Subject: Wire rack for 15 mL conical tubes

Hello,

We supply teaching and hospital laboratories, and we need a low-priced wire rack that keeps fifteen 15 mL screw-cap conical tubes upright on the bench, in the freezer and while they are carried. Users must be able to read the levels from the side, and water must run off. We expect to sell 10,000 a year.

The tubes are 16.9 mm across the body and 120 mm long with the cap. The last 22 mm is a cone, ending in a tip 3 to 4 mm across. Caps are 21.3 to 23.5 mm across and should clear each other. A full tube weighs about 22 g. At least 40 mm of each tube must stand proud for the fingers, and no tube may lean more than 4 degrees. Tips must stay 1 mm or more off the shelf, which is often wet or frosted.

The rack must fit in 140 x 90 mm. Freezer space is scarce, so smaller is better. It should weigh no more than 200 g empty, so that one hand can carry it full. It must not rock by more than 0.5 mm on a flat bench. If someone shoves the top sideways with 80 N while the base is held, it must not stay bent.

It will go from a -80 °C freezer to steam sterilising at 121 °C, and will meet water, detergent, 70% ethanol, salts and weak acids. Our racks are colour coded, and this one is blue.

The maker is a wire-goods shop. It can afford simple jigs but no moulding tools, and its people can load and unload machines but not fit or bend each rack by hand.

Regards,
Purchasing, laboratory supplies

The designer's answer:

**What the tubes and the hands ask for**

Fifteen full tubes weigh 15 x 0.22 = 3.3 N, which is little for any steel wire. The case that sizes the structure is the 80 N shove on the top. I size the post welds for 100 N. The other hard demands are geometric: openings close to a 16.9 mm body, but places far enough apart for 23.5 mm caps.

**Three rows of five**

At a pitch of 23.5 mm, four rows need 3 x 23.5 + 16.9 = 87 mm before any frame wire, and two 3.2 mm wires take that past 90 mm. Two rows of eight need 181 mm. Three rows of five fit.

The pitch is 25.4 mm across the rack and 28 mm along it. A pitch of 25.4 mm leaves 1.9 mm between the largest caps when the tubes stand upright. That is just enough at nominal sizes across the rack, where the rails hold the tips. Along the rack each cap can lean about 2 mm towards the next, so there 25.4 mm would be about 2 mm too little. The longer pitch costs about 10 mm of length. Using it across as well would cost 5 mm of width, and freezer space decided against that.

**Large caps, small openings**

One wire between neighbouring places would leave an opening of 23.5 mm or more. The tube could then lean by more than 10 degrees between decks. Closing up the pitch to suit the body would make the caps collide. So each divider is a pair of 1.6 mm wires, with 4 mm between them across the rack and 6.6 mm along it. After coating, the openings are 17.9 mm between dividers, 18.2 mm at the short sides and 18.5 mm at the long sides.

**Two decks to guide, one to carry**

The tip needs a floor. Without one, a lifted rack would leave its tubes behind until their caps caught on the top deck. A flat floor would hold water, and a single wire under each row would let the tip slip off. Two rails under each row, 4.2 mm apart bare, let the cone settle between them and centre it across the rack. A 3 mm tip hangs 1.7 mm above the bench and a 4 mm tip 3.3 mm.

The rails don't locate the tip lengthwise. With only a top deck above them, a tip could slide almost to the next tie and the tube would lean by over 8 degrees. A middle deck, above the cone, stops that. The decks are 35.5 mm apart, and the top of the rack is at about 76 mm, which leaves about 45 mm of tube for the fingers.

**Straight wires that still meet**

Each deck is a closed frame of 3.2 mm wire with a grid of 1.6 mm wires on it. If the long wires lay under the frame and the cross wires over it, they would miss each other by more than 2 mm and could not be welded where they cross. Bending a step into each wire would cost an operation on thousands of pieces a week.

Instead, all the grid wires are cut straight. The cross wires lie flat on the frame's long sides. The long wires run beneath them, and their ends bend up by 5 degrees as the electrodes press the grid onto the frame. The long wires therefore sag by about 1.3 mm.

One length of long wire serves as divider and rail: eight dividers and six rails. One length of cross wire serves as divider and base tie: sixteen and four. The four ties lie midway between tube places, so they clear the tips.

Grid wire of 3.2 mm would bring the rack to about 310 g. With 1.6 mm wire, the steel is 1,513 mm of heavy wire (96 g) and 3,449 mm of light wire (54 g).

**Four posts that resist the shove**

There are no diagonals, because they would cross the view of the tubes. The four posts and their twelve welds keep the decks square. Posts inside the frame near its corners would stand in the corner places, so they go outside the long sides, on the straight about 10 mm before the bends. Electrodes can reach them there. Posts level with the end tubes would be 112 mm apart, and the shove would then stress the long sides to 40 x 112 / 4 = 1,120 N mm, or 348 MPa, which is almost yield. So they stand 102 mm apart.

The welds matter more than the wire. Two crossed 3.2 mm wires sunk 0.3 mm into each other share a patch about 1.9 mm wide, leaving out the flash; sunk 0.8 mm, the patch is 2.8 mm wide. Bending strength goes with the cube of that width, so the deeper weld is about three times as strong. I specify 0.8 mm. For a 100 N shove I estimate 295 MPa at these welds along the rack and 340 MPa across it, against a yield of 355 MPa for unwelded wire. This is still to be tested.

The posts reach 0.5 mm below the base frame, so the rack stands on four ends and not on a long wire loop that may be slightly warped.

**Steel under a blue coat**

Stainless wire would need no protection, but it costs more and would still have to be coloured. I use cold-drawn low-carbon steel wire, taken as S355 for strength, with blue epoxy powder, about 0.13 mm thick, over phosphate. The coat goes on after all welding, so it covers welds and cut ends. The light wires have their end burrs broken by 0.2 mm and the posts are chamfered by 0.4 mm, since powder coats a sharp edge thinly.

**How the wire shop makes it**

The frames are bent on a wire former, with one radius at all four corners, and closed by an upset butt weld. That weld uses up 3 mm of wire, which the blank must include. It lies in a straight of one long side, clear of every crossing. The other wires are straightened from coil and cut.

All 168 crossings are resistance welds made in jigs, so an operator only loads and unloads. No finished parts are bought in, only wire and coating materials.

**Order of assembly**

1. Form, butt-weld and dress the three frames.
2. For each deck, lay the long wires in the jig, put the cross wires over them and weld the flat grid.
3. Bring the frame to the grid's underside, press them together and weld the ends.
4. Stack the three decks in a fixture with spacers.
5. Bring two posts to each long side and weld them.
6. Clean, phosphate, powder coat and bake. Gauge the openings and check for rocking.

**Check against the request**

The change of wire that the cold test below may ask for is not in the model that follows; it can't be released until every test and check named below is passed.

- Fifteen tubes in 140 x 90 mm: met, at about 137.5 x 81.6 mm over the coat.
- Empty mass of 200 g: met, at 156 g. Full, the rack weighs 4.8 N and can be pinched across the top frame, about 77 mm wide.
- 40 mm of tube proud: met, about 45 mm with the lowest-sitting tip.
- Lean of 4 degrees: met. The corner places are worst, at 2.2 degrees along and 2.6 across, or about 3.4 on the diagonal.
- Tips 1 mm off the shelf: met at nominal sizes, at 1.7 mm. The ties keep the cones from spreading the rails, and a full row bends them down by 0.3 mm at most. Rails 0.25 mm too far apart would use up the other 0.4 mm, so their gap must be gauged too.
- Caps clear each other: not shown with welding tolerances, and only narrowly true at nominal sizes. Upright, the largest stand 1.9 mm apart across the rack and 4.5 mm along it. Along the rack each can move about 2 mm at the top, or 2.2 mm in an end place, so two that lean towards each other keep about 28 - 23.5 - 2 - 2.2 = 0.3 mm. Across the rack the rails hold the tips, so the 0.52 mm of play at the top deck, 70 mm above them, becomes 0.52 x 118 / 70 = 0.9 mm at the top of the cap, and 25.4 - 23.5 - 2 x 0.9 = 0.1 mm is left. Slightly wide openings would use up either gap, so both are to be checked with the largest caps in welded racks. If caps touch, that pitch must grow.
- Shove of 80 N: to be tested. The estimate for the post welds scales to 272 MPa. At the middle of a long side, with half of the shove passed to the opposite side, the frame wire sees up to 40 x 102 / 4 = 1,020 N mm, or 317 MPa. Yield is 355 MPa, but weld heat softens cold-drawn wire, so the yield at the welds is to be measured. If it is too low, posts and frames must be thicker.
- Rocking of 0.5 mm: not met when an end cap is pressed hard, and otherwise to be tested on welded racks. It depends on the fixture and on equal posts. The end tubes stand 56 - 51 = 5 mm outside the posts: their weight can't tip the rack, but about 1.53 x 51 / 5 = 16 N pressed on one cap can, and the far posts then lift by about 0.5 x 102 / 16 = 3 mm before the frame's end touches the bench. That is over the limit, so feet must be added level with the end tubes or beyond; the model has none yet.
- -80 to 121 °C and the listed liquids: the coat is to be tested. The steel turns brittle in deep cold, so a frozen rack must not be knocked or dropped. As a break could spill samples and leave sharp ends, full racks must first be knocked and dropped at -80 °C; if one cracks, the wire must become austenitic stainless, at a higher price and with thicker frames and posts, as its annealed welds yield at about 210 MPa and the shove asks 272 MPa of them.
- Water runs off: met, with open sides and round wires throughout.
- Levels visible: met only in part. Each deck hides a band of about 3.5 to 4.8 mm, depending on the side. In a full rack the middle row can be read only at an angle, between the outer tubes. The buyer is still to be asked whether that will do; if not, the rows must be staggered by half a pitch, and the buyer must allow a length of about 152 mm.
- Blue: met.
- Low price, 10,000 a year: not costed. That is 1.68 million crossing welds a year, so the shop's capacity and price are to be worked out before release.

Three weak spots remain. A cone pressed down wedges its rails apart: 20 N on one tube puts about 33 N on each rail. Over the 28 mm between ties that is 33 x 28 / 8 = 116 N mm, or roughly 290 MPa if the ties hold still, and 25 N would bend the rail for good. Caps must be tightened in the hand. About 80 N straight down on the middle of a top long side would start to bend the frame, by estimate. A chipped coat lets the steel rust, and the rack is then replaced. All three stay open until the buyer says whether users can live with them; otherwise the rails and top frame need thicker wire, and the rack stainless.

design.py (build123d, millimetres) builds the pieces and their assembly, and ends with product, the parts list, where each made piece names the folder of its shop programs. Its other words: bodies: what moves as one, the first standing still; joins: how the copies of a body hold; order: each copy with the way it comes from, and how far; set: formed after fitting; carries: the load of its use; yearly: how many are made in a year; spec: the ratings, loads, sizes and flows of such a product.

FILE: design.py
"""Three-deck rack for fifteen 15 mL conical tubes: resistance-welded steel wire, epoxy coated."""

from math import cos, radians, tan

from build123d import *


# Wire, bare: the coat goes on after welding
HEAVY = 3.2  # frames and posts
LIGHT = 1.6  # long wires and cross wires
POST_CHAMFER = 0.4
EDGE_BREAK = 0.2  # takes the burr off the light wires' ends, for the coat and for gloves
COAT_UM = 130  # epoxy powder

# Set-down: crossed wires sink into each other as they are welded
GRID_SET_DOWN = 0.3  # drawn as overlap
POST_SET_DOWN = 0.8  # these twelve welds alone keep the decks square; drawn all in the post
FLASH_D = 3.8  # the bead of metal that a post weld squeezes out, as part of a ball

ROWS, COLUMNS = 3, 5
ROW_PITCH, COLUMN_PITCH = 25.4, 28  # caps lean further along the rack than across it
ROW_GAP, COLUMN_GAP = 4, 6.6  # between the two wires of a divider pair
RAIL_GAP = 4.2  # between two rails; the tube's cone seats in it, with a 3 mm tip 1.7 above the bench

# Frame, on the wire's centre line
FRAME_W, FRAME_L = 73.3, 133.9
CORNER_R = 6
SEAM_Y = -24.6  # butt weld, in the +x side
UPSET_D, UPSET_L = 3.5, 3  # the swelling that the dressed butt weld leaves, as a plain collar
BURN_OFF = 3  # extra wire that the butt weld uses up

# Decks and posts
DECK_PITCH = 35.5
FOOT = 0.5  # the posts stand out this far below the base frame and above the top one
DECK_Z = [FOOT + HEAVY / 2 + k * DECK_PITCH for k in range(3)]
POST_L = 2 * DECK_PITCH + HEAVY + 2 * FOOT
POST_OFFSET = HEAVY - POST_SET_DOWN  # from the frame wire's axis
POST_X, POST_Y = FRAME_W / 2 + POST_OFFSET, 51

# Grid: all wires are laid straight and end on top of the frame, flush with its outside
CROSS_L, LONG_L = FRAME_W + HEAVY, FRAME_L + HEAVY
CROSS_RISE = (HEAVY + LIGHT) / 2 - GRID_SET_DOWN
# The long wires lie under the cross wires, so their ends bend up as the electrodes press the grid on the frame
LONG_RISE = CROSS_RISE - LIGHT + GRID_SET_DOWN
SAG_ANGLE, SAG_R = 5, 120  # the grid's whole bow is drawn in these ends


def spaced(count, pitch):
    return [(k - (count - 1) / 2) * pitch for k in range(count)]


def paired(centres, gap):
    return [c + offset for c in centres for offset in spaced(2, gap + LIGHT)]


RAIL_X = paired(spaced(ROWS, ROW_PITCH), RAIL_GAP)
DIVIDER_X = paired(spaced(ROWS - 1, ROW_PITCH), ROW_GAP)
TIE_Y = spaced(COLUMNS - 1, COLUMN_PITCH)
DIVIDER_Y = paired(TIE_Y, COLUMN_GAP)


def make_frame():
    seam = Plane((FRAME_W / 2, SEAM_Y, 0), z_dir=(0, 1, 0))
    with BuildPart() as frame:
        with BuildSketch(mode=Mode.PRIVATE) as outline:
            RectangleRounded(FRAME_W, FRAME_L, CORNER_R)
        with BuildSketch(seam):
            Circle(HEAVY / 2)
        sweep(path=outline.wire())
        with Locations(seam):
            Cylinder(UPSET_D / 2, UPSET_L)
    return frame.part


def make_post():
    """As welded: each frame has sunk into its -x side."""
    with BuildPart() as post:
        with BuildSketch():
            Circle(HEAVY / 2)
        extrude(amount=POST_L)
        chamfer(post.edges().filter_by(GeomType.CIRCLE), POST_CHAMFER)
        with Locations([(-POST_OFFSET / 2, 0, z) for z in DECK_Z]):
            Sphere(FLASH_D / 2, rotation=(0, 90, 0))
        with Locations([(-POST_OFFSET, 0, z) for z in DECK_Z]):
            Cylinder(HEAVY / 2, 2 * HEAVY, rotation=(90, 0, 0), mode=Mode.SUBTRACT)
    return post.part


def light_wire(path):
    with BuildPart() as wire:
        with BuildSketch(path ^ 0.5):
            Circle(LIGHT / 2)
        sweep(path=path)
        chamfer(wire.faces().filter_by(GeomType.PLANE).edges(), EDGE_BREAK)
    return wire.part


def make_cross_wire():
    return light_wire(Line((-CROSS_L / 2, 0), (CROSS_L / 2, 0)))


def make_long_wire():
    """As welded: level under the cross wires, rising at each end onto the frame."""
    a = radians(SAG_ANGLE)
    knee = FRAME_L / 2 - (CROSS_RISE / cos(a) - LONG_RISE) / tan(a)
    end = LONG_L / 2
    rise = (end - knee) * tan(a)
    with BuildLine(Plane.YZ) as path:
        FilletPolyline((-end, rise), (-knee, 0), (knee, 0), (end, rise), radius=SAG_R)
    return light_wire(path.wire())


if __name__ == "__main__":
    frame, post, long_wire, cross_wire = make_frame(), make_post(), make_long_wire(), make_cross_wire()
    base_z, *upper_z = DECK_Z
    long_places = [(x, base_z) for x in RAIL_X] + [(x, z) for z in upper_z for x in DIVIDER_X]
    cross_places = [(y, base_z) for y in TIE_Y] + [(y, z) for z in upper_z for y in DIVIDER_Y]
    assembly = Compound(children=[
        *[Location((0, 0, z)) * frame for z in DECK_Z],  # Frame
        *[Location((x, 0, z + LONG_RISE)) * long_wire for x, z in long_places],  # Long wire
        *[Location((0, y, z + CROSS_RISE)) * cross_wire for y, z in cross_places],  # Cross wire
        *[Location((x, y, 0), 180 if x < 0 else 0) * post for x in (-POST_X, POST_X) for y in (-POST_Y, POST_Y)],  # Post
    ])


def copies(piece, count, after=0):
    return [f"{piece}-{after + k + 1}" for k in range(count)]


FRAMES, POSTS = copies("Frame", 3), copies("Post", 4)
RAILS, TIES = copies("Long wire", len(RAIL_X)), copies("Cross wire", len(TIE_Y))
DECKS = {"base deck": (FRAMES[0], RAILS, TIES)}
for k, deck in enumerate(("middle deck", "top deck")):
    DECKS[deck] = (FRAMES[k + 1], copies("Long wire", len(DIVIDER_X), len(RAILS) + k * len(DIVIDER_X)),
                   copies("Cross wire", len(DIVIDER_Y), len(TIES) + k * len(DIVIDER_Y)))

# Each grid is welded flat in its jig and then to its frame, last the posts to the stacked decks
# Every crossing is a resistance weld
ABOVE, BELOW = ({"from": [0, 0, way], "travel": 20} for way in (1, -1))
# Each frame is first closed by its butt weld, the last step of its own process
WELDS = [[p, f, "weld"] for p in POSTS for f in FRAMES]
ORDER = []
for deck, (rim, longs, crosses) in DECKS.items():
    WELDS += [[w, rim, "weld"] for w in longs + crosses] + [[w, c, "weld"] for w in longs for c in crosses]
    ORDER.append({"group": deck, "steps": [{"put": longs}, {"put": crosses, **ABOVE}, {"put": [rim], **BELOW}]})
ORDER += [{"put": ["@base deck"]}, {"put": ["@middle deck"], **ABOVE}, {"put": ["@top deck"], **ABOVE},
          {"put": POSTS[:2], "from": [-1, 0, 0], "travel": 10}, {"put": POSTS[2:], "from": [1, 0, 0], "travel": 10}]

# In use a tube slides freely under its own weight, and stops with its cone on two rails
RACK_GRAMS = 156  # with the coat
TUBE_N = 0.22  # a tube with 15 mL of water
HAND_N = 100  # along the top deck, with the base held
LOAD_N = round(ROWS * COLUMNS * TUBE_N, 1)
FULL_N = round(LOAD_N + RACK_GRAMS * 0.00981, 1)
TUBE_TRAVEL = 75  # from its seat until the tip is clear of the top deck
TUBE_ACT = {"mate": "15 mL conical tube", "hold": POSTS[0], "by": ["weight"], "source": "worked"}

STEEL = "structural steel S355"
WIRE = {"material": STEEL, "finish": "#0a6bdc paint"}  # baked epoxy powder over phosphate
product = {
    "name": "Wire rack for fifteen 15 mL conical tubes",
    "yearly": 10000,
    "pieces": {
        "Frame": {"folder": "frame", **WIRE},
        "Post": {"folder": "post", **WIRE, "set": True},
        "Long wire": {"folder": "long_wire", **WIRE, "set": True},
        "Cross wire": {"folder": "cross_wire", **WIRE},
    },
    "bodies": {"rack": FRAMES},
    "joins": WELDS,
    "order": ORDER,
    "carries": [{"on": RAILS, "newtons": LOAD_N}],
    "spec": {
        "mates": [],
        "size": [137.5, 81.6, 76.3],
        "grams": RACK_GRAMS,
        "meets": ["water", "ethanol", "solvents", "salts", "weak acids", "weak alkalis", "autoclave"],  # on the coat
        "range_c": [-80, 121],
        "loads": [{"on": FRAMES[2], "newtons": HAND_N, "way": [0, 1, 0], "at": [0, -FRAME_L / 2, DECK_Z[2]]}],
        "acts": [
            {"act": "tube into hole", **TUBE_ACT, "from": TUBE_TRAVEL, "to": 0,
             "curve": [[TUBE_TRAVEL, -TUBE_N], [1, -TUBE_N], [0, 0]]},
            {"act": "tube from hole", **TUBE_ACT, "from": 0, "to": TUBE_TRAVEL,
             "curve": [[0, 0], [1, TUBE_N], [TUBE_TRAVEL, TUBE_N]]},
            # The full rack is pinched across both long sides of the top frame, and hangs level; at: between the fingers
            {"act": "lift", "mate": "bench", "from": 0, "to": 100, "grip": FRAMES[2], "at": [0, 0, DECK_Z[2]],
             "by": ["weight"], "curve": [[0, 0], [1, FULL_N], [100, FULL_N]], "source": "worked"},
        ],
    },
}
